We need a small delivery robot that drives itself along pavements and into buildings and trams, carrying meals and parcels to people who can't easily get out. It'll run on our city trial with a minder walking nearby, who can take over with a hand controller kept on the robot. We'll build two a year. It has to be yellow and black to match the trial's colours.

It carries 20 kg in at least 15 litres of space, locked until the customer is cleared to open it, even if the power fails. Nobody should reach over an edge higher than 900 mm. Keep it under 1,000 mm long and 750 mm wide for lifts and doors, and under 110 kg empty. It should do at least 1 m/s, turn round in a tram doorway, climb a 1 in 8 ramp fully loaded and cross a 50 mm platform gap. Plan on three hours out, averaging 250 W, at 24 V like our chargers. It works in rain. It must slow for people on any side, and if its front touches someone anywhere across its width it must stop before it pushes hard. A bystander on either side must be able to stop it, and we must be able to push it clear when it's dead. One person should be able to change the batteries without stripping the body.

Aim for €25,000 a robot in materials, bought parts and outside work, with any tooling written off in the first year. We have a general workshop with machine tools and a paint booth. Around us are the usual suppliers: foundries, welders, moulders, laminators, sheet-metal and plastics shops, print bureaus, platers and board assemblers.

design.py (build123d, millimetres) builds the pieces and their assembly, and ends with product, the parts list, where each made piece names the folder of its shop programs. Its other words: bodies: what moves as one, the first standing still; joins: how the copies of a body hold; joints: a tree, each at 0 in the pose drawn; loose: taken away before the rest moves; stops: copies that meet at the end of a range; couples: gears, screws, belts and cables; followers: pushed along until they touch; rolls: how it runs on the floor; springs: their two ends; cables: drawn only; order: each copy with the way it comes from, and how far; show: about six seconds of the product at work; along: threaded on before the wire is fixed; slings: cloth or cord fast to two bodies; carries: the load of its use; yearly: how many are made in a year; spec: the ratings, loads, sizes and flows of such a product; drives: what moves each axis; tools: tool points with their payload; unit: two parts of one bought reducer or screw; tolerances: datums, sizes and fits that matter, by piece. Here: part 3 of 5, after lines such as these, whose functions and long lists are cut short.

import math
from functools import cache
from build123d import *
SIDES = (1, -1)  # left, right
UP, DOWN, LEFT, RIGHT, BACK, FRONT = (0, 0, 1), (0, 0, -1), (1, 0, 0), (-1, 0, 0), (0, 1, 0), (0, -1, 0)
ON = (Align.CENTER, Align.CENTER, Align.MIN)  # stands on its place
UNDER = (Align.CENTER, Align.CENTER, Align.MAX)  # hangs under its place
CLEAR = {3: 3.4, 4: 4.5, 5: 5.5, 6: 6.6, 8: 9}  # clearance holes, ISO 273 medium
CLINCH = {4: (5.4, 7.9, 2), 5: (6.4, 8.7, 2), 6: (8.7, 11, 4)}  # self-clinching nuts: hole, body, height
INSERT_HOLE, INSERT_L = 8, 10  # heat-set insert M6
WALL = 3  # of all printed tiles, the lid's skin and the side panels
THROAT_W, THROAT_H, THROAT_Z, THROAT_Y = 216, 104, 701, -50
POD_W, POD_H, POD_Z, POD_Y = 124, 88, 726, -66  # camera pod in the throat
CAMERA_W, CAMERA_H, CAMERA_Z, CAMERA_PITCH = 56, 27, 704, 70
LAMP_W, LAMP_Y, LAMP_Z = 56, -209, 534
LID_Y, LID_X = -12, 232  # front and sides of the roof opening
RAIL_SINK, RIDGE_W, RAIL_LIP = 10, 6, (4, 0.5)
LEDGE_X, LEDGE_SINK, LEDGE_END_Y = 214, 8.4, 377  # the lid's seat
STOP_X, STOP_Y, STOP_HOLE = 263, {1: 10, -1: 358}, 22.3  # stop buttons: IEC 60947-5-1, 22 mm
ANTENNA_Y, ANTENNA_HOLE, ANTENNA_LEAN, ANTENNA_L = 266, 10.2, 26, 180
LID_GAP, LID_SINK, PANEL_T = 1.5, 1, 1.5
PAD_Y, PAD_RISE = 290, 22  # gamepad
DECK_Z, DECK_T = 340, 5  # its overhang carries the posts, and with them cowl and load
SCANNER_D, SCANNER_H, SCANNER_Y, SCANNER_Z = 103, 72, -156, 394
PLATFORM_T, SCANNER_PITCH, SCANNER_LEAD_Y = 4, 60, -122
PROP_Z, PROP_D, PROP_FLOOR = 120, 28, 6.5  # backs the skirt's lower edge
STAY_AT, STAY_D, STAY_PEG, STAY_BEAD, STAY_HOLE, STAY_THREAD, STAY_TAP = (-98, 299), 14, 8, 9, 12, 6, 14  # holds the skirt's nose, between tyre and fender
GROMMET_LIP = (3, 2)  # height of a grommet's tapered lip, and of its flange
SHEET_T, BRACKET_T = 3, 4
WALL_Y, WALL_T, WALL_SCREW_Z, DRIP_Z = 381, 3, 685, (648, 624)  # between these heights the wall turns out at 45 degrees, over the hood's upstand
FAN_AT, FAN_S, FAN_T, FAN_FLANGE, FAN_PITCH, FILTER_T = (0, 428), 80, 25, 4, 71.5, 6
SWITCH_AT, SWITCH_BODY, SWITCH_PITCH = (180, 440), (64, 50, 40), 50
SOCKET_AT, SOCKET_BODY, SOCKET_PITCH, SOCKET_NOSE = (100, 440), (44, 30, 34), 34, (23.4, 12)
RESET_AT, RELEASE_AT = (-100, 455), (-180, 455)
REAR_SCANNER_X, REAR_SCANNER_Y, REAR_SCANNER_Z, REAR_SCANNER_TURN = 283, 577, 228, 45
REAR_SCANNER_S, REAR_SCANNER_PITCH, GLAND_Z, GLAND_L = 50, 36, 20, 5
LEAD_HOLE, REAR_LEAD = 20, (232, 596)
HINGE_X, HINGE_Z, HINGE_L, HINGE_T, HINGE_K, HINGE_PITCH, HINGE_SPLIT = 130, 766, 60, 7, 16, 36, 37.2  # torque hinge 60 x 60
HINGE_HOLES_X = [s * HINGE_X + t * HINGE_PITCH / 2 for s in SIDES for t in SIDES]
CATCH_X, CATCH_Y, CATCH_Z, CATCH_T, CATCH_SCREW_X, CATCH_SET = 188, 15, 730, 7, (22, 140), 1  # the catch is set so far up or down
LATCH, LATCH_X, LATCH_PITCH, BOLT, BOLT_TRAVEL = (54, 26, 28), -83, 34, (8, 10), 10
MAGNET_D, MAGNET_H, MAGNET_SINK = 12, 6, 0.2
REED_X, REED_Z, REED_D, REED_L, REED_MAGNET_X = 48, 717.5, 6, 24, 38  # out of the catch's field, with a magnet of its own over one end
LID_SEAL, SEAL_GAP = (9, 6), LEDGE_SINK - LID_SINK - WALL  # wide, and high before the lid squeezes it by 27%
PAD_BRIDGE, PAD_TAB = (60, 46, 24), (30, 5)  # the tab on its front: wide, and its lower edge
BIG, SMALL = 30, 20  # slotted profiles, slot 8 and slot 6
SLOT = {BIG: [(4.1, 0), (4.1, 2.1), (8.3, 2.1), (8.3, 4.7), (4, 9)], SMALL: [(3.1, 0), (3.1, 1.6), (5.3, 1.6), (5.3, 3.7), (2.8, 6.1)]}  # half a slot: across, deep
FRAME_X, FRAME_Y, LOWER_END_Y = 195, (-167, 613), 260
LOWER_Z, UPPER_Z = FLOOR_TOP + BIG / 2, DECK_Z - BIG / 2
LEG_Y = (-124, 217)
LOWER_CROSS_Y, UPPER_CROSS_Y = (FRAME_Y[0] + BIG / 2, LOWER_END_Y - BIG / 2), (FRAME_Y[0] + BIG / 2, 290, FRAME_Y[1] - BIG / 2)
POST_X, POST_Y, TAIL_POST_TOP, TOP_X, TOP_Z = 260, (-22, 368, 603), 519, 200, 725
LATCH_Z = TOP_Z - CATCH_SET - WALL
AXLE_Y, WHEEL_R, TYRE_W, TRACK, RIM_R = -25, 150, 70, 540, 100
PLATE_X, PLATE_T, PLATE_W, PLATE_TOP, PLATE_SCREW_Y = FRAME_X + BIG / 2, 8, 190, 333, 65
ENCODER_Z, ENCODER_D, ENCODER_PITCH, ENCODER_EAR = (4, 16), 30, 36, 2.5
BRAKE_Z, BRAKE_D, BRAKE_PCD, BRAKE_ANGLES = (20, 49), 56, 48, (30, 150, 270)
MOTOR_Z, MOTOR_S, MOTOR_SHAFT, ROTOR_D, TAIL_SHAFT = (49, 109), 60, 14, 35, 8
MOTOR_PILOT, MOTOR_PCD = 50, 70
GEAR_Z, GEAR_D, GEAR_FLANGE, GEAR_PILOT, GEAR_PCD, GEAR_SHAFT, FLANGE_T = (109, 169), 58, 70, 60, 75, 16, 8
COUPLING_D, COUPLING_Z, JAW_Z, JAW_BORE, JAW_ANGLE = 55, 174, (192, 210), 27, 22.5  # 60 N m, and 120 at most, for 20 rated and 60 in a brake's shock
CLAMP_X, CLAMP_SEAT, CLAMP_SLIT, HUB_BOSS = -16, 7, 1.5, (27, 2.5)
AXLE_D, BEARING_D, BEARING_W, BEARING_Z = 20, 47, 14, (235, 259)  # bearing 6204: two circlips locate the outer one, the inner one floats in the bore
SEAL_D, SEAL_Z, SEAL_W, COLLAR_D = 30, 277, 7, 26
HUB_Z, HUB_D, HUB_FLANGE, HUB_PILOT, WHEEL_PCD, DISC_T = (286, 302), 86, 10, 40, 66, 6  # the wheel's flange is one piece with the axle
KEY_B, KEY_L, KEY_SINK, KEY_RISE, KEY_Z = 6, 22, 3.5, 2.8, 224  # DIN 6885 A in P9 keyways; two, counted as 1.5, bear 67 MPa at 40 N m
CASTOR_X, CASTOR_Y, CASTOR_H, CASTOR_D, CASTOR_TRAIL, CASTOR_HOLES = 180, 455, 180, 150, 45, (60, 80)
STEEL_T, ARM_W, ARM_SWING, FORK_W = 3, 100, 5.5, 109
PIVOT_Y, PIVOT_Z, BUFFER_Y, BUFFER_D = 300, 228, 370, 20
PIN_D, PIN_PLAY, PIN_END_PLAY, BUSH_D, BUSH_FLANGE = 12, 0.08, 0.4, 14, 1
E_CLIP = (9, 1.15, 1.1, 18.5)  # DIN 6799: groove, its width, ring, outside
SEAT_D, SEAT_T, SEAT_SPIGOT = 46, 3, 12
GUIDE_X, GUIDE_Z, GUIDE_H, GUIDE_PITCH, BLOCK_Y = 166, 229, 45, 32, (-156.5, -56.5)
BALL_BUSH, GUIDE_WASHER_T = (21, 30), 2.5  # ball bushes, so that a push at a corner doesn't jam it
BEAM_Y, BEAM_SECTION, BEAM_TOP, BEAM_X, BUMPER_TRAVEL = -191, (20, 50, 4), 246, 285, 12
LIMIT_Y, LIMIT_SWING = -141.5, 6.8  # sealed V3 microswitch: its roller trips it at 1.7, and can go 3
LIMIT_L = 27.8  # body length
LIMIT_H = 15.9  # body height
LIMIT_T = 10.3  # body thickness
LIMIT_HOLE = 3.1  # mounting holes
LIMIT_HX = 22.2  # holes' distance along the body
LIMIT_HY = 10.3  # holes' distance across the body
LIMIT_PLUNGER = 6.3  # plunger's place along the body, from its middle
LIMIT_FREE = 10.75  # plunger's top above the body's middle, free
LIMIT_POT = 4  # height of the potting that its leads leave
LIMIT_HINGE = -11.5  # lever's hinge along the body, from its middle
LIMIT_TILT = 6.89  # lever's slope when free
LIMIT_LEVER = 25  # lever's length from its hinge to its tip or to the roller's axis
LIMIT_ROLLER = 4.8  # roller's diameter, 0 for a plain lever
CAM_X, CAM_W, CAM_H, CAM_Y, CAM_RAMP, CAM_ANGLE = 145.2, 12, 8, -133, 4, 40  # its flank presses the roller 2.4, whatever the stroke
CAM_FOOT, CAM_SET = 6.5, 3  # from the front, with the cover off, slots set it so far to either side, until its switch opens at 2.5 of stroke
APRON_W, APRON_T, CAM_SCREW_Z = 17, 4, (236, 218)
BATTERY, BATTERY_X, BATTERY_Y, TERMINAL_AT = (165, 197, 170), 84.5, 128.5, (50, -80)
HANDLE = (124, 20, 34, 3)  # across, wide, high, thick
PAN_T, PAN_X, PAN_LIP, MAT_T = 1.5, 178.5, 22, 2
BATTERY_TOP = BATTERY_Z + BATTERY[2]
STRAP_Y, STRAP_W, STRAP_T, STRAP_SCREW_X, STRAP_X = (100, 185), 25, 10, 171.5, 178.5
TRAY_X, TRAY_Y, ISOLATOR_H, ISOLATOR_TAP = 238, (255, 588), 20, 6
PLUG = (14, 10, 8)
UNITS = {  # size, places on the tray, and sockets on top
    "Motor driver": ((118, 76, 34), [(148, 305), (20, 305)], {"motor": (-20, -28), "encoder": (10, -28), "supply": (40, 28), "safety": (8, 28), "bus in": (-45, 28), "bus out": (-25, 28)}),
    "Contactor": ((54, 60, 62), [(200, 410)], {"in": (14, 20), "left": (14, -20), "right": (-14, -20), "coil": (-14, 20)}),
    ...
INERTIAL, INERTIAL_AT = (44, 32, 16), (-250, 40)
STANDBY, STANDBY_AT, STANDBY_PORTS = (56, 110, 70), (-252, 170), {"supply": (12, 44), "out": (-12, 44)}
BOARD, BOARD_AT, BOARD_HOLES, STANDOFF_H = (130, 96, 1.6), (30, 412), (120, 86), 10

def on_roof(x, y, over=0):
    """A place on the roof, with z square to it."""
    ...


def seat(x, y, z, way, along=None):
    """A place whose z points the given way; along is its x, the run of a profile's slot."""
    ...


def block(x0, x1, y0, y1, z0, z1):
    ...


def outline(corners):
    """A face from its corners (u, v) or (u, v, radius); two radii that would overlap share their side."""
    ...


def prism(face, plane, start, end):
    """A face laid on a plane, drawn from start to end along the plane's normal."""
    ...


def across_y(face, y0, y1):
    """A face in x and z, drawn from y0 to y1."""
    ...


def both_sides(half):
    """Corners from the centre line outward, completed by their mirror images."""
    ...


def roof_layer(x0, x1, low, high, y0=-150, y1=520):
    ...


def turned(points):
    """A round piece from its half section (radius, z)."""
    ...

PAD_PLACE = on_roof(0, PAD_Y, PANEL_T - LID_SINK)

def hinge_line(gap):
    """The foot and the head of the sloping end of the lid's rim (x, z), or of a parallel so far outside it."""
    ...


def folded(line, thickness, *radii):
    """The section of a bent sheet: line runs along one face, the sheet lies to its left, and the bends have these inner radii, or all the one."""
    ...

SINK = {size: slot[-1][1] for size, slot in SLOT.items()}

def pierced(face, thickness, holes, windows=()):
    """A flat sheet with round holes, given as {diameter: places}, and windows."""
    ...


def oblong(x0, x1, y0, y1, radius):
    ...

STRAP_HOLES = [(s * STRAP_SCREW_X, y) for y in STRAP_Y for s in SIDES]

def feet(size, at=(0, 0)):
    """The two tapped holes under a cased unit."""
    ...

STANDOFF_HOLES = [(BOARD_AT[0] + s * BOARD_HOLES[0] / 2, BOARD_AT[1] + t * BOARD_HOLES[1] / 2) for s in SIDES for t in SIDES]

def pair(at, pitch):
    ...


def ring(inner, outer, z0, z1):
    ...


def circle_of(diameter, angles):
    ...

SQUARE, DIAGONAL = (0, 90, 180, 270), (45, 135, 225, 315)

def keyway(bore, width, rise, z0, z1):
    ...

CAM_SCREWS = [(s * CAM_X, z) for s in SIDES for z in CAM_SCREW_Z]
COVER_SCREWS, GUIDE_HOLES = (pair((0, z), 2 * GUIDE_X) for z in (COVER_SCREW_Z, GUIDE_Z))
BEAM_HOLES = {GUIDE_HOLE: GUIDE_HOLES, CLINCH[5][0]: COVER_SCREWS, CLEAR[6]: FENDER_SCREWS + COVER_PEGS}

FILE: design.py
def make_bumper_beam():
    """Aluminium angle, drawn about its corner."""
    deep, high, wall = BEAM_SECTION
    with BuildPart() as beam:
        with BuildSketch(Plane.YZ):
            Polygon((0, 0), (deep, 0), (deep, wall), (wall, wall), (wall, high), (0, high), align=None)
        extrude(amount=BEAM_X, both=True)
        for d, points in {**BEAM_HOLES, 4: CAM_SCREWS}.items():
            with Locations(*[seat(x, 0, BEAM_TOP - z, FRONT) for x, z in points]):
                Hole(d / 2, wall)
    return beam.part


def make_bumper_cam():
    """Its apron is screwed to the beam's front; it rests on the beam and reaches back over the guide block. Drawn in the robot's y and z."""
    half, nose, front = CAM_W / 2, CAM_Y + CAM_RAMP / math.tan(math.radians(CAM_ANGLE)), BEAM_Y - APRON_T
    with BuildPart() as cam:
        with BuildSketch(Plane.XZ.offset(-BEAM_Y)):
            add(outline(both_sides([(APRON_W / 2, CAM_SCREW_Z[1] - 7, 3), (APRON_W / 2, BEAM_TOP)])))
            with Locations(*[(0, z) for z in CAM_SCREW_Z]):
                SlotCenterToCenter(2 * CAM_SET, CLEAR[4], mode=Mode.SUBTRACT)
        extrude(amount=APRON_T)
        add(block(-APRON_W / 2, APRON_W / 2, front, BEAM_Y + BEAM_SECTION[0], BEAM_TOP, BEAM_TOP + CAM_FOOT))
        with BuildSketch(Plane.XY.offset(BEAM_TOP + CAM_FOOT)):
            add(outline(both_sides([(half, front), (half, CAM_Y, 1), (half - CAM_RAMP, nose, 1)])))
        extrude(amount=CAM_H)
    return cam.part


# ---------------------------------------------------------------- battery fittings
def make_battery_pan():
    front, rear = (BATTERY_Y + s * (BATTERY[1] / 2 + 1 + PAN_T) for s in (-1, 1))
    with BuildPart() as pan:
        add(prism(folded([(front, PAN_LIP), (front, 0), (rear, 0), (rear, PAN_LIP)], PAN_T, PAN_T), Plane.YZ, -PAN_X, PAN_X))
        with Locations(*[(x, y, PAN_T) for x, y in STRAP_HOLES]):
            Hole(CLEAR[6] / 2, PAN_T)
    return pan.part


def make_battery_mat():
    half = BATTERY_X + BATTERY[0] / 2
    return pierced(oblong(-half, half, 2 - BATTERY[1] / 2, BATTERY[1] / 2 - 2, 5), MAT_T, {})


def make_strap_pad():
    half = BATTERY_X + BATTERY[0] / 2
    return pierced(oblong(-half, half, -STRAP_W / 2, STRAP_W / 2, 3), MAT_T, {})


def make_battery_strap():
    with BuildPart() as strap:
        Box(2 * STRAP_X, STRAP_W, STRAP_T, align=ON)
        with Locations(*pair((0, 0), 2 * STRAP_SCREW_X)):
            Hole(CLEAR[6] / 2)
    return strap.part


def make_control_board():
    w, d, t = BOARD
    return pierced(oblong(-w / 2, w / 2, -d / 2, d / 2, 3), t, {3.2: [(x - BOARD_AT[0], y - BOARD_AT[1]) for x, y in STANDOFF_HOLES]})


# ---------------------------------------------------------------- bought: drive train
def plug(place):
    """A socket with its keyed plug in it, on a unit's face."""
    with BuildPart() as body:
        with Locations(place):
            Box(*PLUG, align=ON)
            with Locations((0, PLUG[1] / 2, 0)):
                Box(4, 3, PLUG[2] - 2, align=ON)
    return body.part


def flatted(diameter, z0, z1):
    """A shaft with a flat, or the hole for it."""
    with BuildPart() as shaft:
        with Locations((0, 0, z0)):
            Cylinder(diameter / 2, z1 - z0, align=ON)
        add(block(0.42 * diameter, diameter, -diameter, diameter, z0, z1), mode=Mode.SUBTRACT)
    return shaft.part


MOTOR_PLUG_Z, BRAKE_PLUG_Z = 75, 31


def make_motor_stator():
    rear, front = MOTOR_Z
    with BuildPart() as stator:
        with BuildSketch(Plane.XY.offset(front - FLANGE_T)):
            RectangleRounded(MOTOR_S, MOTOR_S, 5)
            with Locations(*circle_of(MOTOR_PCD, DIAGONAL)):
                Circle(CLEAR[5] / 2, mode=Mode.SUBTRACT)
        extrude(amount=FLANGE_T)
        add(turned([(0, rear), (MOTOR_S / 2 - 2, rear), (MOTOR_S / 2 - 1, rear + 1), (MOTOR_S / 2 - 1, front - 1), (MOTOR_PILOT / 2 - 0.02, front - 1), (MOTOR_PILOT / 2 - 0.02, front + 2.5), (0, front + 2.5)]))
        for z in (rear + 8, front - 14):  # seams of the end shields
            add(ring(MOTOR_S - 3, MOTOR_S, z, z + 1), mode=Mode.SUBTRACT)
        add(plug(seat(0, MOTOR_S / 2 - 2, MOTOR_PLUG_Z, BACK)))
        add(turned([(0, rear), (TAIL_SHAFT / 2 + 0.05, rear), (TAIL_SHAFT / 2 + 0.05, rear + 9), (ROTOR_D / 2 + 0.5, rear + 9), (ROTOR_D / 2 + 0.5, front - 8), (MOTOR_SHAFT / 2 + 0.05, front - 8),
                    (MOTOR_SHAFT / 2 + 0.05, front + 3), (0, front + 3)]), mode=Mode.SUBTRACT)
        with Locations(*[seat(x, y, rear, DOWN) for x, y in circle_of(BRAKE_PCD, BRAKE_ANGLES)]):
            Hole(1.5, 10)
    return stator.part


def make_motor_rotor():
    rear, front = MOTOR_Z
    with BuildPart() as rotor:
        add(turned([(0, rear), (TAIL_SHAFT / 2, rear), (TAIL_SHAFT / 2, rear + 9.2), (ROTOR_D / 2, rear + 9.2), (ROTOR_D / 2, front - 8.2), (MOTOR_SHAFT / 2, front - 8.2), (MOTOR_SHAFT / 2, front + 4), (0, front + 4)]))
        add(flatted(MOTOR_SHAFT, front + 4, front + 22))
        add(flatted(TAIL_SHAFT, ENCODER_Z[0] + 3, rear))
    return rotor.part


def make_gearhead_case():
    rear, front = GEAR_Z
    with BuildPart() as case:
        with BuildSketch(Plane.XY.offset(rear)):
            RectangleRounded(GEAR_D, GEAR_D, 3)
        extrude(amount=12)
        with BuildSketch(Plane.XY.offset(front - FLANGE_T)):
            RectangleRounded(GEAR_FLANGE, GEAR_FLANGE, 5, rotation=45)
            with Locations(*circle_of(GEAR_PCD, SQUARE)):
                Circle(CLEAR[6] / 2, mode=Mode.SUBTRACT)
        extrude(amount=FLANGE_T)
        add(turned([(0, rear + 1), (GEAR_D / 2 - 0.5, rear + 1), (GEAR_D / 2 - 0.5, front - 1), (GEAR_PILOT / 2 - 0.02, front - 1), (GEAR_PILOT / 2 - 0.02, front + 3), (0, front + 3)]))
        add(turned([(0, rear), (MOTOR_PILOT / 2, rear), (MOTOR_PILOT / 2, rear + 3), (9, rear + 3), (9, rear + 5.8), (13.05, rear + 5.8), (13.05, rear + 25), (22, rear + 25), (22, front - 9.8), (10.05, front - 9.8),
                    (10.05, front + 3), (0, front + 3)]), mode=Mode.SUBTRACT)
        with Locations(*[seat(x, y, rear, DOWN) for x, y in circle_of(MOTOR_PCD, DIAGONAL)]):
            Hole(2.5, 12)
    return case.part


def make_gearhead_sun():
    rear = GEAR_Z[0]
    with BuildPart() as sun:
        add(turned([(0, rear + 6), (13, rear + 6), (13, rear + 24), (5, rear + 24), (5, rear + 33), (0, rear + 33)]))
        add(flatted(MOTOR_SHAFT, rear, rear + 22.5), mode=Mode.SUBTRACT)
    return sun.part

def make_gearhead_output():
    start, end = COUPLING_Z, JAW_Z[0] - 0.5
    with BuildPart() as output:
        add(turned([(0, GEAR_Z[0] + 33.2), (21.5, GEAR_Z[0] + 33.2), (21.5, GEAR_Z[1] - 10), (10, GEAR_Z[1] - 10), (10, start), (GEAR_SHAFT / 2, start), (GEAR_SHAFT / 2, end), (0, end)]))
        add(keyway(GEAR_SHAFT, 5, 2, start + 2, end - 1))
    return output.part


def jaws(angles, z0, z1):
    """Sectors between the coupling's bore and its rim."""
    section = outline([(JAW_BORE / 2 + 2, z0), (COUPLING_D / 2, z0), (COUPLING_D / 2, z1), (JAW_BORE / 2 + 2, z1)])
    with BuildPart() as claws:
        for angle in angles:
            revolve(Rot(0, 0, angle - JAW_ANGLE / 2) * Plane.XZ.location * section, Axis.Z, JAW_ANGLE)
    return claws.part


CLAMP_Z = (COUPLING_Z + JAW_Z[0]) / 2
CLAMP = seat(CLAMP_X, CLAMP_SEAT, CLAMP_Z, BACK)


def make_gear_coupling_hub():
    """Its clamp carries the torque without backlash; the key backs it up."""
    with BuildPart() as hub:
        add(ring(GEAR_SHAFT, COUPLING_D, COUPLING_Z, JAW_Z[0]))
        add(keyway(GEAR_SHAFT, 5, 2.3, COUPLING_Z, JAW_Z[0]), mode=Mode.SUBTRACT)
        add(block(-COUPLING_D, 0, -CLAMP_SLIT / 2, CLAMP_SLIT / 2, COUPLING_Z, JAW_Z[0]), mode=Mode.SUBTRACT)
        with Locations(CLAMP):
            Cylinder(7, COUPLING_D, align=ON, mode=Mode.SUBTRACT)
            Cylinder(CLEAR[8] / 2, CLAMP_SEAT, align=UNDER, mode=Mode.SUBTRACT)
            Cylinder(4, COUPLING_D, align=UNDER, mode=Mode.SUBTRACT)
        add(jaws(DIAGONAL, JAW_Z[0], JAW_Z[1] - 2))
    return hub.part


def make_axle_coupling_hub():
    """Its boss bears on the bearing's inner ring alone."""
    (boss, high), start, end = HUB_BOSS, JAW_Z[1], BEARING_Z[0]
    with BuildPart() as hub:
        add(turned([(AXLE_D / 2, start), (COUPLING_D / 2, start), (COUPLING_D / 2, end - high), (boss / 2, end - high), (boss / 2, end), (AXLE_D / 2, end)]))
        with PolarLocations(0, 2):
            add(keyway(AXLE_D, KEY_B, KEY_RISE, start, end), mode=Mode.SUBTRACT)
        add(jaws(SQUARE, JAW_Z[0] + 2, start))
    return hub.part


def make_coupling_spider():
    with BuildPart() as spider:
        add(ring(JAW_BORE, COUPLING_D, *JAW_Z))
        add(jaws(SQUARE + DIAGONAL, *JAW_Z), mode=Mode.SUBTRACT)
    return spider.part


def make_brake_body():
    """With the dust ring that closes its gap."""
    rear, front = BRAKE_Z
    with BuildPart() as body:
        add(turned([(7.5, rear), (BRAKE_D / 2 - 0.6, rear), (BRAKE_D / 2, rear + 0.6), (BRAKE_D / 2, front), (BRAKE_D / 2 - 1, front), (BRAKE_D / 2 - 1, front - 5.1), (7.5, front - 5.1)]))
        with Locations(*[(x, y, front) for x, y in circle_of(BRAKE_PCD, BRAKE_ANGLES)]):
            Cylinder(2.75, 6, align=UNDER)
            Hole(1.6)
        add(plug(seat(0, BRAKE_D / 2 - 1, BRAKE_PLUG_Z, BACK)))
    return body.part


def make_brake_disc():
    """It rubs on the motor's steel tail."""
    front = BRAKE_Z[1]
    with BuildPart() as disc:
        add(turned([(0, front - 10), (7, front - 10), (7, front - 5), (20, front - 5), (20, front - 0.1), (0, front - 0.1)]))
        add(flatted(TAIL_SHAFT, front - 11, front), mode=Mode.SUBTRACT)
    return disc.part


def make_encoder_body():
    rear, front = ENCODER_Z
    with BuildPart() as body:
        with BuildSketch(Plane.XY.offset(front - ENCODER_EAR)):
            SlotOverall(ENCODER_PITCH + 8, 10)
            with Locations(*circle_of(ENCODER_PITCH, (0, 180))):
                Circle(1.6, mode=Mode.SUBTRACT)
        extrude(amount=ENCODER_EAR)
        add(turned([(0, rear), (ENCODER_D / 2 - 0.5, rear), (ENCODER_D / 2 - 0.5, front), (0, front)]))
        add(plug(seat(0, ENCODER_D / 2 - 2.5, rear + 5, BACK)))
        add(turned([(0, rear + 2), (6.1, rear + 2), (6.1, rear + 5.8), (11.5, rear + 5.8), (11.5, rear + 7.2), (6.1, rear + 7.2), (6.1, front), (0, front)]), mode=Mode.SUBTRACT)
    return body.part


def make_encoder_disc():
    rear = ENCODER_Z[0]
    with BuildPart() as disc:
        add(turned([(0, rear + 3), (6, rear + 3), (6, rear + 6), (11, rear + 6), (11, rear + 7), (6, rear + 7), (6, rear + 10), (0, rear + 10)]))
        add(flatted(TAIL_SHAFT, rear, rear + 11), mode=Mode.SUBTRACT)
    return disc.part


def make_bearing_inner():
    return ring(AXLE_D, 28.6, 0, BEARING_W)


def make_bearing_outer():
    r = BEARING_D / 2
    return turned([(14.6, 0), (r - 0.3, 0), (r, 0.3), (r, BEARING_W - 0.3), (r - 0.3, BEARING_W), (14.6, BEARING_W)])


INTERNAL_CIRCLIP_T = 1.75  # ring thickness
INTERNAL_CIRCLIP_LUG = 6.4  # height of the lugs, across the ring
INTERNAL_CIRCLIP_B = 4.4  # ring's width opposite the gap
INTERNAL_CIRCLIP_HOLE = 2.5  # plier holes
INTERNAL_CIRCLIP_GROOVE = 49.5  # groove diameter
INTERNAL_CIRCLIP_GAP = 7.3  # gap between the lugs, fitted


def make_internal_circlip_ring():
    outer = INTERNAL_CIRCLIP_GROOVE / 2  # it presses on the groove's floor
    reach, across = outer - INTERNAL_CIRCLIP_LUG + INTERNAL_CIRCLIP_HOLE, INTERNAL_CIRCLIP_GAP / 2 + INTERNAL_CIRCLIP_HOLE  # a plier hole from the middle of the ring, and of the gap
    turn = math.asin(across / reach)
    with BuildPart() as ring:
        with BuildSketch() as flat:
            Circle(outer + INTERNAL_CIRCLIP_B)
            with Locations((0, -0.2 * INTERNAL_CIRCLIP_B)):
                Circle(outer - 0.8 * INTERNAL_CIRCLIP_B, mode=Mode.SUBTRACT)  # off centre: the ring thins towards its lugs
            with Locations(Location((0, 0, 0), (0, 0, math.degrees(turn)))):
                with Locations((-INTERNAL_CIRCLIP_GAP / 4, -outer)):
                    Rectangle(2 * INTERNAL_CIRCLIP_HOLE + INTERNAL_CIRCLIP_GAP / 2, 2 * INTERNAL_CIRCLIP_LUG)
            mirror(about=Plane.YZ)
            Circle(outer, mode=Mode.INTERSECT)
            Rectangle(INTERNAL_CIRCLIP_GAP, 2 * outer, align=(Align.CENTER, Align.MAX), mode=Mode.SUBTRACT)
            fillet(flat.vertices(), 0.2 * INTERNAL_CIRCLIP_B)
            with Locations(*[(side * across, -reach * math.cos(turn)) for side in (-1, 1)]):
                Circle(INTERNAL_CIRCLIP_HOLE / 2, mode=Mode.SUBTRACT)  # for the pliers
        extrude(amount=INTERNAL_CIRCLIP_T)
    return ring.part


def make_shaft_seal():
    r, outer = SEAL_D / 2, BEARING_D / 2
    return turned([(outer - 0.5, 0), (outer, 0.7), (outer, SEAL_W - 0.7), (outer - 0.5, SEAL_W), (r + 1.5, SEAL_W), (r, SEAL_W - 0.6), (r + 1.4, 5), (r, 2), (r + 1.6, 0.4), (r + 2.5, 1), (r + 2, 5), (outer - 2.2, 5), (outer - 2.2, 0)])


def make_parallel_key():
    with BuildPart() as key:
        with BuildSketch():
            SlotOverall(KEY_L, KEY_B)
        extrude(amount=KEY_B)
    return key.part


def make_wheel_rim():
    inner, outer, disc = (TRACK - TYRE_W) / 2 + 3, (TRACK + TYRE_W) / 2 - 3, HUB_Z[0] + HUB_FLANGE
    with BuildPart() as rim:
        add(turned([(HUB_PILOT / 2, disc), (RIM_R - 4, disc, 4), (RIM_R - 4, inner), (RIM_R + 7, inner), (RIM_R + 7, inner + 3), (RIM_R, inner + 3), (RIM_R, outer - 3), (RIM_R + 7, outer - 3), (RIM_R + 7, outer),
                    (HUB_PILOT / 2, disc + DISC_T)]))
        for d, places in ((CLEAR[8], circle_of(WHEEL_PCD, DIAGONAL)), (34, circle_of(138, range(0, 360, 45)))):
            with Locations(*[(x, y, disc + DISC_T) for x, y in places]):
                Hole(d / 2, DISC_T + 1)
    return rim.part


def make_tyre():
    mid, half = TRACK / 2, TYRE_W / 2
    with BuildPart() as tyre:
        add(turned([(RIM_R, mid - half + 6), (RIM_R + 7, mid - half + 6), (RIM_R + 7, mid - half + 3), (RIM_R + 16, mid - half, 20), (WHEEL_R, mid - half, 22), (WHEEL_R, mid + half, 22), (RIM_R + 16, mid + half, 20),
                    (RIM_R + 7, mid + half - 3), (RIM_R + 7, mid + half - 6), (RIM_R, mid + half - 6)]))
        for z in (mid - 17, mid - 7, mid + 4, mid + 14):  # ribbed tread
            add(ring(2 * WHEEL_R - 7, 2 * WHEEL_R + 2, z, z + 3), mode=Mode.SUBTRACT)
    return tyre.part


# ---------------------------------------------------------------- bought: castors and small mechanics
CASTOR_PLATE_T, CASTOR_RACE, CASTOR_RACE_H, CASTOR_HUB, CASTOR_AXLE = 3, 70, 12, 30, 10
CASTOR_TREAD = (20, 44)  # each of the twin wheels, from the castor's middle: together they span the platform gap
CASTOR_CROWN, CASTOR_AXLE_Z = -CASTOR_PLATE_T - CASTOR_RACE_H, CASTOR_D / 2 - CASTOR_H


def make_castor_plate():
    under = CASTOR_CROWN - STEEL_T - 0.2
    with BuildPart() as plate:
        with BuildSketch():
            RectangleRounded(85, 100, 8)
            with GridLocations(*CASTOR_HOLES, 2, 2):
                Circle(CLEAR[8] / 2, mode=Mode.SUBTRACT)
        extrude(amount=-CASTOR_PLATE_T)
        add(turned([(0, -1), (26, -1), (26, -CASTOR_PLATE_T), (32, CASTOR_CROWN + 6.2), (6, CASTOR_CROWN + 6.2), (6, under), (9, under), (6, under - 3), (0, under - 3)]))  # upper race and king pin
    return plate.part


def make_castor_fork():
    half = CASTOR_HUB / 2 + STEEL_T
    with BuildPart() as fork:
        add(across_y(folded([(half, -CASTOR_H), (half, CASTOR_CROWN), (-half, CASTOR_CROWN), (-half, -CASTOR_H)], STEEL_T, 4.5), -100, 100))
        edge = [(-CASTOR_RACE / 2, CASTOR_CROWN + 1), (-CASTOR_RACE / 2, CASTOR_CROWN - 14, 10), (CASTOR_TRAIL - 6, CASTOR_AXLE_Z - 14, 14), (CASTOR_TRAIL + 16, CASTOR_AXLE_Z - 14, 14), (CASTOR_RACE / 2, CASTOR_CROWN + 1)]
        add(prism(outline(edge), Plane.YZ, -50, 50), mode=Mode.INTERSECT)
        add(turned([(0, CASTOR_CROWN - 1), (CASTOR_RACE / 2, CASTOR_CROWN - 1), (32, CASTOR_CROWN + 6), (0, CASTOR_CROWN + 6)]))  # lower race
        Cylinder(6.1, 50, mode=Mode.SUBTRACT)
        with Locations(seat(0, CASTOR_TRAIL, CASTOR_AXLE_Z, LEFT)):
            Cylinder(CASTOR_AXLE / 2, 2 * half + 2, mode=Mode.SUBTRACT)
    return fork.part


def make_castor_wheel():
    """Twin wheels outside the fork, drawn as one piece with their axle."""
    r, axle, hub, (near, far) = CASTOR_D / 2, CASTOR_AXLE / 2 - 0.1, CASTOR_HUB / 2 + STEEL_T + 0.2, CASTOR_TREAD
    half = [(0, far), (12, far), (12, far - 8), (50, far - 8), (50, far), (r, far, 7), (r, near, 7), (12, near), (12, hub), (axle, hub)]
    return turned(half + [(c[0], -c[1], *c[2:]) for c in half[::-1]])


def make_pivot_bush():
    return turned([(PIN_D / 2, BUSH_FLANGE), (10, BUSH_FLANGE), (10, 0), (BUSH_D / 2, 0), (BUSH_D / 2, -7.2), (BUSH_D / 2 - 0.5, -8), (PIN_D / 2, -8)])


def make_guide_bush():
    """A sleeve of recirculating balls, with a wiper in each end and two grooves that take the retaining compound."""
    (outside, long), bore = BALL_BUSH, PIN_D / 2 + 0.02
    r = outside / 2 - 0.01
    with BuildPart() as bush:
        add(turned([(bore, 0.6), (8.7, 0.6), (8.7, 0), (r - 0.4, 0), (r, 0.4), (r, long - 0.4), (r - 0.4, long), (8.7, long), (8.7, long - 0.6), (bore, long - 0.6)]))
        for z in (3.5, long - 4.8):
            add(ring(outside - 1, outside + 1, z, z + 1.3), mode=Mode.SUBTRACT)
    return bush.part


def make_buffer_sleeve():
    half = FORK_W / 2 - STEEL_T - 0.3
    return ring(PIN_D, BUFFER_D, -half, half)


def grommet(hole, bore, sheet):
    """It goes in by its tapered lip."""
    r, (lip, flange) = hole / 2, GROMMET_LIP
    return turned([(bore / 2, -lip, 1), (r - 0.5, -lip), (r + 1, -0.5), (r + 1, 0), (r, 0), (r, sheet), (r + 2, sheet), (r + 2, sheet + flange, 1.5), (bore / 2, sheet + flange, 1)])


def make_deck_grommet():
    return grommet(LEAD_HOLE, LEAD_HOLE - 6, DECK_T)


def make_stay_grommet():
    return grommet(STAY_HOLE, STAY_PEG, PLATE_T)


def make_isolator():
    high, deep = ISOLATOR_H, ISOLATOR_TAP
    return turned([(0, deep), (3, deep), (3, 0), (10, 0), (10, 2), (9, high / 2, 20), (10, high - 2), (10, high), (3, high), (3, high - deep), (0, high - deep)])


def hinge_leaf(side, low, high):
    """A leaf whose barrel reaches from low to high along the pin."""
    inner = HINGE_K / 2 + 0.3
    with BuildPart() as leaf:
        add(prism(outline([(side * inner, -HINGE_L / 2), (side * HINGE_L / 2, -HINGE_L / 2, 3), (side * HINGE_L / 2, HINGE_L / 2, 3), (side * inner, HINGE_L / 2)]), Plane.XY, 0, HINGE_T))
        add(block(0, side * inner, low, high, 0, HINGE_T))
        with Locations(seat(0, low, HINGE_K / 2, BACK)):
            Cylinder(HINGE_K / 2, high - low, align=ON)
            if side > 0:
                Cylinder(4.02, high - low, align=ON, mode=Mode.SUBTRACT)
            else:
                Cylinder(4, HINGE_L - 0.5, align=ON)
        with Locations(*[(side * HINGE_PITCH / 2, s * HINGE_PITCH / 2, HINGE_T) for s in SIDES]):
            CounterSinkHole(3.2, 6.72, counter_sink_angle=90)
    return leaf.part


def make_hinge_fixed_leaf():
    return hinge_leaf(-1, -HINGE_L / 2, HINGE_SPLIT - HINGE_L / 2)


def make_hinge_moving_leaf():
    return hinge_leaf(1, HINGE_SPLIT - HINGE_L / 2 + 0.2, HINGE_L / 2)


def make_lid_seal():
    """Drawn at its free height."""
    (wide, high), inner, front = LID_SEAL, LEDGE_X + 1, LID_Y + 2
    rear = WALL_Y - wide - 0.2
    with BuildPart() as seal:
        add(roof_layer(-LID_X, LID_X, -LEDGE_SINK, high - LEDGE_SINK))
        add(prism(outline(both_sides([(inner + wide, front), (inner + wide, rear), (inner, rear), (inner, front + wide)])), Plane.XY, 700, 850), mode=Mode.INTERSECT)
    return seal.part


def make_hinge_seal():
    """It sticks under the lid and its rim, and closes on the rear wall's upper edge; drawn at its free height."""
    wide, high = LID_SEAL
    end, near, far = LEDGE_X + 1 + wide, hinge_line(0), hinge_line(high)
    with BuildPart() as seal:
        add(across_y(outline(both_sides([*far, (end, far[1][1]), (end, near[1][1]), *near[::-1]])), WALL_Y - wide, WALL_Y))
        add(roof_layer(-LID_X, LID_X, -LID_SINK - WALL, 5), mode=Mode.SUBTRACT)
    return seal.part


def make_latch_body():
    """Drawn about the middle of its top face; its plug and the eye of its hand release are underneath."""
    (w, d, h), (wide, high) = LATCH, BOLT
    with BuildPart() as body:
        Box(w, d, h, align=UNDER)
        fillet(body.edges().filter_by(Axis.Z), 2)
        add(block(w / 2 - 3 * BOLT_TRAVEL, w / 2, -wide / 2 - 0.1, wide / 2 + 0.1, -(h + high) / 2 - 0.1, (high - h) / 2 + 0.1), mode=Mode.SUBTRACT)
        with Locations(*pair((0, 0), LATCH_PITCH)):
            Hole(2, 8)
        add(plug(seat(LATCH_PITCH / 2, 0, -h, DOWN)))
        with Locations((-LATCH_PITCH / 2, 0, -h)):
            Cylinder(3, PLUG[2], align=UNDER)
    return body.part


def make_latch_bolt():
    """Sprung out, and bevelled, so that the lid's hook pushes past it."""
    (w, _, h), (wide, high) = LATCH, BOLT
    tail, tip, low = w / 2 - 2 * BOLT_TRAVEL, w / 2 + BOLT_TRAVEL, -(h + high) / 2
    with BuildPart() as bolt:
        add(across_y(outline([(tail, low), (tip, low), (tip, low + 1), (tip - high + 1, low + high), (tail, low + high)]), -wide / 2, wide / 2))
    return bolt.part


def make_magnet():
    return turned([(0, 0), (MAGNET_D / 2, 0), (MAGNET_D / 2, MAGNET_H), (0, MAGNET_H)])


# ---------------------------------------------------------------- bought: sensors and electrics
SCANNER_WINDOW = (19, 57)


def make_scanner_window():
    """With a lip at each end, which base and cap close over."""
    r, (low, high) = SCANNER_D / 2 - 3, SCANNER_WINDOW
    return turned([(0, low - 4), (r, low - 4), (r, low - 2), (r - 2, low - 2), (r - 2, low), (r, low), (r, high), (r - 2, high), (r - 2, high + 2), (r, high + 2), (r, high + 4), (0, high + 4)])


def make_scanner_base():
    r, top = SCANNER_D / 2, SCANNER_WINDOW[0]
    with BuildPart() as base:
        add(turned([(0, 0), (r, 0), (r, top, 1.5), (0, top)]))
        add(ring(SCANNER_D - 2, SCANNER_D + 2, top / 2, top / 2 + 1.5), mode=Mode.SUBTRACT)  # the seam of its foot
        add(make_scanner_window(), mode=Mode.SUBTRACT)
        with Locations(*[seat(x, 0, 0, DOWN) for x, _ in pair((0, 0), SCANNER_PITCH)]):
            Hole(2.5, 9)
        add(plug(seat(0, SCANNER_LEAD_Y - SCANNER_Y, 0, DOWN)))
    return base.part


def make_scanner_cap():
    r, foot = SCANNER_D / 2, SCANNER_WINDOW[1]
    with BuildPart() as cap:
        add(turned([(0, foot), (r, foot), (r, SCANNER_H, 4), (0, SCANNER_H)]))
        add(make_scanner_window(), mode=Mode.SUBTRACT)
    return cap.part


def make_rear_scanner():
    with BuildPart() as scanner:
        with BuildSketch():
            RectangleRounded(REAR_SCANNER_S, REAR_SCANNER_S, 5)
        extrude(amount=35)
        add(turned([(0, 35), (21, 35), (19, 62), (22, 62), (22, 70, 3), (0, 70)]))
        with Locations(*[seat(x, 0, 0, DOWN) for x, _ in pair((0, 0), REAR_SCANNER_PITCH)]):
            Hole(2, 8)
        with BuildSketch(Plane(seat(0, -REAR_SCANNER_S / 2, GLAND_Z, FRONT))):  # gland for its two leads, in its blind quarter
            SlotOverall(14, 8)
        extrude(amount=GLAND_L)
    return scanner.part


CAMERA_DEPTH = THROAT_Y + WALL - POD_Y + 2


def make_camera():
    """Drawn about its ears, looking along -z."""
    with BuildPart() as camera:
        with BuildSketch(Plane.XY.offset(-CAMERA_DEPTH)):
            RectangleRounded(CAMERA_W, CAMERA_H, 2)
        extrude(amount=CAMERA_DEPTH + 9)
        with BuildSketch():
            SlotOverall(CAMERA_PITCH + 10, 10)
            with GridLocations(CAMERA_PITCH, 0, 2, 1):
                Circle(1.95, mode=Mode.SUBTRACT)
        extrude(amount=2)
        add(make_camera_lens(), mode=Mode.SUBTRACT)
        with Locations(*[seat(x, 0, -CAMERA_DEPTH, DOWN) for x, _ in pair((0, 0), CAMERA_W - 20)]):  # microphone and pilot light
            Hole(1.5, 1)
    return camera.part


def make_camera_lens():
    return turned([(r, z - CAMERA_DEPTH) for r, z in ((0, 6), (8, 6), (8, 3), (6, 3), (6, 0), (8, 0), (7.5, -3), (5, -3), (4, -2), (0, -2.5))])


def make_status_lamp():
    with BuildPart() as lamp:
        add(prism(outline([(0, 0), (6, 0), (6, 6), (0, 6, 3)]), Plane.YZ, -LAMP_W / 2, LAMP_W / 2))
    return lamp.part


STOP_D, STOP_COLLAR, STOP_RISE, STOP_TRAVEL, STOP_DEEP = 22, (29.5, 8), 29, 4, 47


def make_stop_body():
    r, high = STOP_COLLAR[0] / 2, STOP_COLLAR[1]
    return turned([(0, -13), (STOP_D / 2, -13), (STOP_D / 2, 0), (r, 0), (r, high, 1.2), (9.1, high), (9.1, 2 - STOP_TRAVEL), (0, 2 - STOP_TRAVEL)])


def make_stop_head():
    under = STOP_COLLAR[1] + STOP_TRAVEL + 3
    with BuildPart() as head:
        add(turned([(0, 2), (9, 2), (9, under), (15, under, 1.5), (15, STOP_RISE, 7), (7, STOP_RISE), (5.5, STOP_RISE - 1), (0, STOP_RISE - 1)]))
        with Locations((0, 0, under + 4)):
            with PolarLocations(16.5, 8):
                Cylinder(2.5, 12, mode=Mode.SUBTRACT)
    return head.part


def make_stop_nut():
    with BuildPart() as nut:
        add(ring(STOP_D, 29, -WALL - 6.05, -WALL - 0.05))
        with PolarLocations(14.5, 12):
            Cylinder(1.4, 30, mode=Mode.SUBTRACT)
    return nut.part


def make_stop_contacts():
    with BuildPart() as contacts:
        with Locations((0, 0, -13)):
            Box(29, 29, 6, align=UNDER)
            with GridLocations(0, 10, 1, 2):
                Box(38, 9.7, STOP_DEEP - 13, align=UNDER)
        add(ring(STOP_D, 28, -13, -9.5))
    return contacts.part


def make_reset_button():
    r, high = STOP_COLLAR[0] / 2, STOP_COLLAR[1] + 3
    return turned([(0, -13), (STOP_D / 2, -13), (STOP_D / 2, 0), (r, 0), (r, high, 1.2), (11.5, high), (11.5, high - 1), (0, high - 1)])


def make_release_switch():
    with BuildPart() as switch:
        add(make_reset_button())
        with Locations((0, 0, STOP_COLLAR[1] + 3)):
            Box(2.4, 9, 20, align=UNDER, mode=Mode.SUBTRACT)
    return switch.part


def make_antenna():
    with BuildPart() as antenna:
        add(turned([(0, -14), (5, -14), (5, 0), (9, 0), (9, 4), (7, 6), (7, 24), (0, 24)]))
        with Locations(Location((0, 0, 24), (-ANTENNA_LEAN, 0, 0))):
            Sphere(8)
            add(turned([(0, 0), (7, 0), (7, 30), (6, 34), (4, ANTENNA_L, 3), (0, ANTENNA_L)]))
    return antenna.part


def make_limit_body():
    mid = LIMIT_T / 2
    with BuildPart() as body:
        with Locations((0, 0, mid)):
            Box(LIMIT_L, LIMIT_H, LIMIT_T)
        fillet(body.edges().filter_by(Axis.Z), 1)
        with Locations(*[(LIMIT_HINGE, LIMIT_H / 2 + 0.2, z) for z in (1.2, LIMIT_T - 1.2)]):
            Box(3, 2, 2.4)  # ears that hold the lever's pin
        with Locations((LIMIT_HINGE, LIMIT_H / 2 + 0.25, mid)):
            Cylinder(0.8, LIMIT_T - 2, mode=Mode.SUBTRACT)
        with Locations(*[(s * LIMIT_HX / 2, -s * LIMIT_HY / 2, mid) for s in (-1, 1)]):
            Cylinder(LIMIT_HOLE / 2, LIMIT_T, mode=Mode.SUBTRACT)
        with Locations((0, 0, LIMIT_T)):
            Box(14, 8, 0.5, mode=Mode.SUBTRACT)  # the sunk field for the ratings
        with Locations(Location((LIMIT_PLUNGER, LIMIT_H / 2, mid), (90, 0, 0))):
            Cylinder(2, 12, mode=Mode.SUBTRACT)
        with Locations((0, -(LIMIT_H + LIMIT_POT) / 2, mid)):
            Box(LIMIT_L - 4, LIMIT_POT, LIMIT_T)  # potting over the terminals
    return body.part


def make_limit_lever():
    hinge, mid = LIMIT_H / 2 + 0.25, LIMIT_T / 2
    with BuildPart() as lever:
        with Locations((LIMIT_HINGE, hinge, mid)):
            Cylinder(0.7, LIMIT_T - 2.2)  # the pin that it swings on
        with Locations(Location((LIMIT_HINGE, hinge, mid), (0, 0, LIMIT_TILT))):
            with Locations((LIMIT_LEVER / 2, 0.65, 0)):
                Box(LIMIT_LEVER, 0.5, 4.4)
            if LIMIT_ROLLER:
                with Locations(*[(LIMIT_LEVER, 0.4 + LIMIT_ROLLER / 4 + 0.5, z) for z in (-1.95, 1.95)]):
                    Box(3, LIMIT_ROLLER / 2 + 1, 0.5)  # cheeks
                with Locations((LIMIT_LEVER, 1.2 + LIMIT_ROLLER / 2, 0)):
                    Cylinder(LIMIT_ROLLER / 2, 3.2)  # the roller, which turns on its rivet
                    Cylinder(0.8, 5)
        with Locations(Location((LIMIT_PLUNGER, LIMIT_FREE + 0.1, mid), (90, 0, 0))):
            Cylinder(1.5, 4, align=(Align.CENTER, Align.CENTER, Align.MIN))  # the plunger, which goes down with the lever
    return lever.part


def make_lid_switch():
    return turned([(0, -REED_L / 2), (REED_D / 2, -REED_L / 2), (REED_D / 2, REED_L / 2), (0, REED_L / 2)])


PAD_LOBE_X, PAD_LOBE_R, PAD_SEAM, PAD_STEP = 44, 29, 13, 1  # the face overhangs the back along the bridge
PAD_STICKS, PAD_CROSS, PAD_BUTTONS = pair((0, 22), 48), (PAD_LOBE_X, -2), [(x - PAD_LOBE_X, y - 2) for x, y in circle_of(22, SQUARE)]


def key_foot():
    return turned([(0, 0), (3, 0), (3, -2), (5, -2), (5, -4), (0, -4)])


def pad_plan(depth):
    with BuildSketch() as plan:
        Rectangle(PAD_BRIDGE[0] + 30, depth)
        with Locations(*pair((0, -2), 2 * PAD_LOBE_X)):
            Circle(PAD_LOBE_R)
        with Locations(*PAD_STICKS):
            Circle(15)
    return plan.face()


def make_gamepad_face():
    high = PAD_BRIDGE[2]
    with BuildPart() as face:
        add(prism(pad_plan(PAD_BRIDGE[1]), Plane.XY, PAD_SEAM, high))
        fillet([e for e in face.edges().group_by(Axis.Z)[-1] if e.geom_type == GeomType.CIRCLE and e.radius > 20], 2.5)
        add(block(-PAD_TAB[0] / 2, PAD_TAB[0] / 2, -PAD_BRIDGE[1] / 2 - PAD_STEP, PAD_STEP - PAD_BRIDGE[1] / 2, PAD_TAB[1], high))
        with Locations(*[(x, y, high) for x, y in pair((0, -8), 26) + pair((0, 4), 18)]):
            Cylinder(3, 1.5, align=ON)
        with Locations(*[(x, y, PAD_SEAM) for x, y in pair((0, -2), 2 * PAD_LOBE_X)]):
            add(key_foot())
        with Locations(*[(x, y, high) for x, y in (*PAD_STICKS, PAD_CROSS, *PAD_BUTTONS)]):
            add(key_foot(), mode=Mode.SUBTRACT)
    return face.part


def make_gamepad_back():
    with BuildPart() as back:
        add(prism(pad_plan(PAD_BRIDGE[1] - 2 * PAD_STEP), Plane.XY, 0, PAD_SEAM))
        with Locations(*[seat(s * 49, 12, 9, (s * 0.28, 0.92, -0.2)) for s in SIDES]):  # grips
            add(turned([(0, 0), (8, 0), (16, 45, 60), (14, 66, 13), (0, 66)]))
        add(make_gamepad_face(), mode=Mode.SUBTRACT)
    return back.part


def pad_key(section):
    with BuildPart() as key:
        add(key_foot())
        add(turned(section))
    return key.part


def make_thumb_stick():
    return pad_key([(0, 0), (10, 0), (4, 4), (4, 8), (9, 9), (9, 13, 2), (0, 13)])


def make_direction_pad():
    with BuildPart() as cross:
        add(pad_key([(0, 0), (14, 0), (14, 1.5), (0, 1.5)]))
        Box(24, 8, 4, align=ON)
        Box(8, 24, 4, align=ON)
    return cross.part


def make_pad_button():
    return pad_key([(0, 0), (4.5, 0), (4.5, 4, 2), (0, 4)])


def make_battery():
    w, d, h = BATTERY
    with BuildPart() as battery:
        with BuildSketch():
            RectangleRounded(w - 2, d - 2, 5)
        extrude(amount=h - 18)
        with BuildSketch(Plane.XY.offset(h - 18)):
            RectangleRounded(w, d, 5)
        extrude(amount=18)
        with Locations(*[(x, y, h + 3) for x, y in pair((0, TERMINAL_AT[1]), 2 * TERMINAL_AT[0])]):
            Cylinder(8, 3, align=UNDER)
            Hole(3, 11)
        with Locations((0, 0, h)):
            add(make_battery_handle(), mode=Mode.SUBTRACT)
    return battery.part


def make_battery_handle():
    """A bail across the battery's top, between the straps, with room for four fingers; its ends hook into the lid. Drawn upright."""
    across, wide, high, thick = HANDLE
    with BuildPart() as handle:
        add(across_y(folded(both_sides([(across / 2 - 12, -9), (across / 2, -9), (across / 2, high)]), thick, 1, 12, 12, 1), -wide / 2, wide / 2))
    return handle.part


LUG_REACH, LUG_H, FUSE_H = 21, 18, 30


def lug(width, high):
    """A tab for an M6 terminal, with an upright body behind it."""
    with BuildPart() as piece:
        with BuildSketch():
            with Locations((0, LUG_REACH / 2)):
                SlotCenterToCenter(LUG_REACH, 13, rotation=90)
            Circle(3.2, mode=Mode.SUBTRACT)
        extrude(amount=2)
        with Locations((0, LUG_REACH, 0)):
            Cylinder(width / 2, high, align=ON)
    return piece.part


def make_battery_lug():
    return lug(9, LUG_H)


def make_main_fuse():
    return lug(20, FUSE_H)


def make_terminal_cap():
    """Grips the head of a terminal's screw, and covers the lug's eye."""
    return turned([(4.85, 0), (10, 0), (10, 2), (7, 3), (7, 8, 1.5), (0, 8), (0, 6), (4.85, 6)])


def boxed(size, sockets):
    w, d, h = size
    with BuildPart() as unit:
        with BuildSketch():
            RectangleRounded(w, d, 3)
        extrude(amount=h)
        chamfer(unit.edges().group_by(Axis.Z)[-1], 1)
        if d > 70:
            with Locations((0, 0, h)):
                with GridLocations(7, 0, int(w / 14), 1):
                    Box(3, d - 46, 10, mode=Mode.SUBTRACT)
        for x, y in sockets:
            add(plug(seat(x, y, h - 1, UP)))
        with Locations(*[seat(x, y, 0, DOWN) for x, y in feet(size)]):
            Hole(2, 8)
    return unit.part


@cache
def unit(name):
    size, _, sockets = UNITS[name]
    return boxed(size, sockets.values())


def make_inertial_unit():
    return boxed(INERTIAL, [(0, 0)])


def make_standby_battery():
    return boxed(STANDBY, STANDBY_PORTS.values())


def panel_unit(size, pitch, sockets):
    """A unit that hangs behind the rear panel, on two tapped holes; z points out through the panel, -y up."""
    w, h, deep = size
    with BuildPart() as body:
        Box(w, h, deep, align=UNDER)
        fillet(body.edges().filter_by(Axis.Z), 3)
        with Locations(*pair((0, 0), pitch)):
            Hole(2, 8)
        for x in sockets:
            add(plug(seat(x, -h / 2, -deep / 2 - 5, FRONT)))
    return body.part


def make_main_switch():
    with BuildPart() as switch:
        add(panel_unit(SWITCH_BODY, SWITCH_PITCH, (-20, 0, 20)))
        Cylinder(15, 8, align=ON)
        Box(8, 28, 22, align=ON)
    return switch.part


def make_charge_socket():
    with BuildPart() as socket:
        add(panel_unit(SOCKET_BODY, SOCKET_PITCH, (-10, 10)))
        Cylinder(SOCKET_NOSE[0] / 2, SOCKET_NOSE[1], align=ON)
        with Locations(*[(x, y, SOCKET_NOSE[1]) for x, y in circle_of(9, (30, 150, 270))]):
            Hole(1.3, 14)
    return socket.part


def make_socket_cap():
    r, high = SOCKET_NOSE[0] / 2, SOCKET_NOSE[1]
    return turned([(r + 0.3, high - 6), (r + 2, high - 6), (r + 2, high), (r + 4, high), (r + 4, high + 2, 1), (0, high + 2), (0, high), (r - 0.45, high), (r - 0.45, high - 5)])


def make_fan():
    with BuildPart() as fan:
        with BuildSketch(Plane.XY, Plane.XY.offset(FAN_FLANGE - FAN_T)):
            RectangleRounded(FAN_S, FAN_S, 4)
            with GridLocations(FAN_PITCH, FAN_PITCH, 2, 2):
                Circle(2.15, mode=Mode.SUBTRACT)
        extrude(amount=-FAN_FLANGE)
        Cylinder(FAN_S / 2 - 0.3, FAN_T, align=UNDER)
        add(ring(35, 76.4, -FAN_T, 0), mode=Mode.SUBTRACT)
        with Locations((0, 0, -FAN_T)):
            Box(FAN_S - 2, 4, 3, align=ON)
            Box(4, FAN_S - 2, 3, align=ON)
        with Locations(*[Rot(0, 0, k * 360 / 7) * Location((26, 0, -FAN_T / 2 + 1), (40, 0, 0)) for k in range(7)]):
            Box(20, 20, 1.2)
    return fan.part


def make_fan_filter():
    with BuildPart() as guard:
        with BuildSketch():
            RectangleRounded(FAN_S + 4, FAN_S + 4, 5)
            with GridLocations(FAN_PITCH, FAN_PITCH, 2, 2):
                Circle(CLEAR[4] / 2, mode=Mode.SUBTRACT)
            with GridLocations(0, 7, 1, 9):
                SlotOverall(62, 4.5, mode=Mode.SUBTRACT)
        extrude(amount=FILTER_T)
    return guard.part


# ---------------------------------------------------------------- bought: fasteners
HEADS = {"ISO7380": {4: (7.6, 2.2, 2.5), 5: (9.5, 2.75, 3), 6: (10.5, 3.3, 4), 8: (14, 4.4, 5)},  # across, high, key
         "ISO4762": {3: (5.5, 3, 2.5), 5: (8.5, 5, 4), 6: (10, 6, 5), 8: (13, 8, 6)}, "ISO10642": {6: (13.44, 3.72, 4)}, "TAPPING": {3.5: (6.6, 2.9, 2.5)}}
NUTS = {"ISO10511 M4": (4, 7, 5), "ISO10511 M6": (6, 10, 7), "ISO10511 M8": (8, 13, 9.2), "ISO4035 M10x1": (10, 16, 5), "standoff M3x10": (3, 5.5, STANDOFF_H)}  # thread, across flats, high
WASHERS = {4: (4.3, 9, 0.8), 5: (5.3, 10, 1), 6: (6.4, 12, 1.6), 8: (8.4, 16, 1.6), 12: (13, 24, GUIDE_WASHER_T)}  # bore, outside, thickness
SLOT_NUTS = {6: (16, 7.8, 4.2, 1.8, 1.6), 5: (10, 5.8, 3.1, 1, 1.3)}  # length, width, thickness, bevel, neck
NUT_SPRINGS = {6: (6.4, 7.8, SLOT[BIG][-1][1] - SLOT[BIG][1][1]), 5: (5.1, 5.6, SLOT[SMALL][-1][1] - SLOT[SMALL][1][1])}  # bore, outside, and from the lips to the slot's floor


def screw(kind, d, length):
    across, high, key = HEADS[kind][d]
    r, tip = d / 2, [(0, -length), (0.39 * d, -length), (d / 2, 0.11 * d - length)]
    head = {"ISO4762": [(r, 0), (across / 2, 0), (across / 2, high, 0.1 * d), (0, high)], "ISO10642": [(r, -high), (across / 2, 0), (0, 0)]}.get(
        kind, [(r, 0), (across / 2, 0), (across / 2, 0.2 * high), (0.3 * across, high, 0.6 * d), (0, high)])
    if kind == "TAPPING":
        tip = [(0, -length), (0.1 * d, -length), (r, 0.8 * d - length)]
    with BuildPart() as piece:
        add(turned(tip + head))
        with BuildSketch(Plane.XY.offset(head[-1][1])):
            RegularPolygon(key / 2, 6, major_radius=False)
        extrude(amount=-0.55 * high, mode=Mode.SUBTRACT)
    return piece.part


def hexagon_nut(d, flats, high):
    with BuildPart() as nut:
        with BuildSketch():
            RegularPolygon(flats / 2, 6, major_radius=False)
            Circle(d / 2, mode=Mode.SUBTRACT)
        extrude(amount=high)
    return nut.part

def slot_nut(d):
    """A hammer nut, turned and tight; the slot runs along x and its lips lie on z = 0."""
    (long, wide, thick, bevel, neck), (bore, outside, floor) = SLOT_NUTS[d], NUT_SPRINGS[d]
    with BuildPart() as nut:
        add(turned([(0, 0), (long / 2, 0), (long / 2, bevel - thick), (long / 2 - bevel, -thick), (0, -thick)]))
        Box(wide, long, thick, align=UNDER, mode=Mode.INTERSECT)
        add(prism(outline([(wide / 2, wide / 2, 0.48 * wide), (-wide / 2, wide / 2), (-wide / 2, -wide / 2, 0.48 * wide), (wide / 2, -wide / 2)]), Plane.XY, 0, neck))
        Cylinder(d / 2, 4 * thick, mode=Mode.SUBTRACT)
        add(ring(bore, outside, -floor, -thick))
    return nut.part


def e_clip():
    groove, _, thickness, outer = E_CLIP
    with BuildPart() as clip:
        add(ring(groove, outer, 0, thickness))
        Box(0.85 * groove, outer, thickness, align=(Align.CENTER, Align.MAX, Align.MIN), mode=Mode.SUBTRACT)
    return clip.part


def clinch_nut(d):
    hole, body, high = CLINCH[d]
    return turned([(d / 2, -0.9), (hole / 2, -0.9), (hole / 2, 0), (body / 2, 0), (body / 2, high), (d / 2, high)])


def washer(d):
    bore, outside, thickness = WASHERS[d]
    return ring(bore, outside, 0, thickness)


def rod(d, length):
    return turned([(0, 0), (d / 2, 0), (d / 2, -length), (0, -length)])


def stud(d, length):
    """Its head lies flush in the sheet."""
    return turned([(0, 0), (d / 2, 0), (d / 2, length - 0.1 * d), (0.4 * d, length), (0, length)])


def figures(size):
    return [float(figure) for figure in size.lstrip("M").split("x")]


@cache
def standard(sold_as):
    """A standard part from its catalogue name."""
    kind, size = sold_as.split()[:2]
    if sold_as in NUTS:
        return hexagon_nut(*NUTS[sold_as])
    if kind in HEADS:
        return screw(kind, *figures(size))
    others = {"CLINCH": lambda: clinch_nut(int(size[1])), "slot_nut": lambda: slot_nut(int(size[1])), "INSERT": lambda: ring(6, INSERT_HOLE, -INSERT_L, 0), "ISO7089": lambda: washer(int(size[1:])), "DIN6799": e_clip,
              "ROD": lambda: rod(*figures(size)), "STUD": lambda: stud(*figures(size))}
    return others[kind]()


# ---------------------------------------------------------------- places; what comes in pairs is listed left, then right
AXES = [seat(0, AXLE_Y, WHEEL_R, (s, 0, 0), (0, s, 0)) for s in SIDES]


def on_axles(*places):
    """Places on both drives; a number is a station along the axle."""
    return [axis * (place if isinstance(place, Location) else Pos(0, 0, place)) for axis in AXES for place in places or (0,)]


def round_axles(diameter, angles, z, way):
    return on_axles(*[seat(x, y, z, way) for x, y in circle_of(diameter, angles)])


def level(points, z, way=UP, along=None):
    return [seat(x, y, z, way, along) for x, y in points]


def facing(points, y, way, along=None):
    return [seat(x, y, z, way, along) for x, z in points]


def sideways(x, points, way=1, along=None):
    """Places on both sides of the robot that look outward (way 1) or inward (-1)."""
    return [seat(s * x, y, z, (s * way, 0, 0), along) for s in SIDES for y, z in points]


def rails(z):
    """Both side rails, with their counterbores outward."""
    return [seat(s * FRAME_X, FRAME_Y[0], z, BACK, (s, 0, 0)) for s in SIDES]


def on_posts(y, heights, way):
    return facing([(s * POST_X, z) for s in SIDES for z in heights], y, way, UP)


def on_frame(points, z, way):
    """Places on the frame's rails, whose slots run along y, or on its cross members."""
    return [seat(x, y, z, way, BACK if abs(x) == FRAME_X else LEFT) for x, y in points]


TOP_RAIL_Z, FRONT_FACE, WALL_FACE, TAIL_FACE = TOP_Z - SMALL / 2, POST_Y[0] - SMALL / 2, POST_Y[1] + SMALL / 2, FRAME_Y[1]
CROSS_PLACES = [(y, LOWER_Z) for y in LOWER_CROSS_Y] + [(y, UPPER_Z) for y in UPPER_CROSS_Y]
CASTORS = [Pos(s * CASTOR_X, 0, 0) for s in SIDES]
SWIVELS = [castor * Pos(0, CASTOR_Y, CASTOR_H) for castor in CASTORS]
PINS = sideways(CASTOR_X + FORK_W / 2, [(PIVOT_Y, PIVOT_Z), (BUFFER_Y, PIVOT_Z)], -1)
SPRING_Z = CASTOR_H + STEEL_T + SEAT_T
GUIDES = facing(GUIDE_HOLES, BEAM_Y + BEAM_SECTION[2], BACK)
LIMIT_Z = GUIDE_Z + GUIDE_H / 2
LIMITS = [seat(GUIDE_X, LIMIT_Y, LIMIT_Z, UP, BACK), seat(-GUIDE_X, LIMIT_Y, LIMIT_Z + LIMIT_T, DOWN, BACK)]  # both levers lie inboard
MAGNETS = [(0, CATCH_Y, CATCH_Z - MAGNET_SINK - MAGNET_H), *[(x, CATCH_Y, CATCH_Z + MAGNET_SINK) for x in (0, REED_MAGNET_X)]]
PROPS = sideways(PLATE_X, [(LEG_Y[1], PROP_Z)], 1, UP)
REAR_SCANNERS = [Location((s * REAR_SCANNER_X, REAR_SCANNER_Y, REAR_SCANNER_Z), (0, 0, -s * REAR_SCANNER_TURN)) * Rot(0, 180, 0) for s in SIDES]
SOCKET = seat(SOCKET_AT[0], TAIL_FACE, SOCKET_AT[1], BACK)
HINGES = facing(pair((0, HINGE_Z), 2 * HINGE_X), WALL_Y, BACK, UP)
STOPS = [on_roof(s * STOP_X, STOP_Y[s], -RAIL_SINK) for s in SIDES]
BUTTONS = facing([RESET_AT, RELEASE_AT], TAIL_FACE + SHEET_T, BACK)
LATCH_PLACE = Pos(LATCH_X, CATCH_Y, LATCH_Z)
ANTENNA = on_roof(STOP_X, ANTENNA_Y, -RAIL_SINK)
CAMERA = seat(0, THROAT_Y + WALL, CAMERA_Z, BACK)
SCANNER = Pos(0, SCANNER_Y, SCANNER_Z)
GAMEPAD = PAD_PLACE * Pos(0, 0, PAD_RISE)
PAD_FACE = GAMEPAD * Pos(0, 0, PAD_BRIDGE[2])
TERMINALS = [(s * BATTERY_X + t * TERMINAL_AT[0], BATTERY_Y + TERMINAL_AT[1]) for s in SIDES for t in SIDES]  # plus, minus, plus, minus
TERMINAL_Z = BATTERY_TOP + 3
CASTOR_BOLTS = [(s * CASTOR_X + t * CASTOR_HOLES[0] / 2, CASTOR_Y + u * CASTOR_HOLES[1] / 2) for s in SIDES for t in SIDES for u in SIDES]
HINGE_LOW, HINGE_HIGH = ([(x, HINGE_Z + s * HINGE_PITCH / 2) for x in HINGE_HOLES_X] for s in (-1, 1))


def slotted(use, size, length, thickness, faces, washed=False):
    """Screws through a piece so thick, their hammer nuts and any washers, at these places on a profile's face."""
    d, lip = {BIG: 6, SMALL: 5}[size], SLOT[size][1][1]
    head = thickness + (WASHERS[d][2] if washed else 0)
    washers = {f"{use} washers": (f"ISO7089 M{d}", [face * Pos(0, 0, thickness) for face in faces])} if washed else {}
    return {use: (f"ISO7380 M{d}x{length}", [face * Pos(0, 0, head) for face in faces]), f"{use} nuts": (f"slot_nut M{d}", [face * Pos(0, 0, -lip) for face in faces]), **washers}


# Screws, rods and thin nuts go in with medium thread lock, unless they have a lock nut, carry current, or touch ABS or polycarbonate.
FIXINGS = {  # use: standard part, and its places
    "lower frame": ("ISO7380 M8x40", sideways(PLATE_X - SINK[BIG], CROSS_PLACES[:2])),
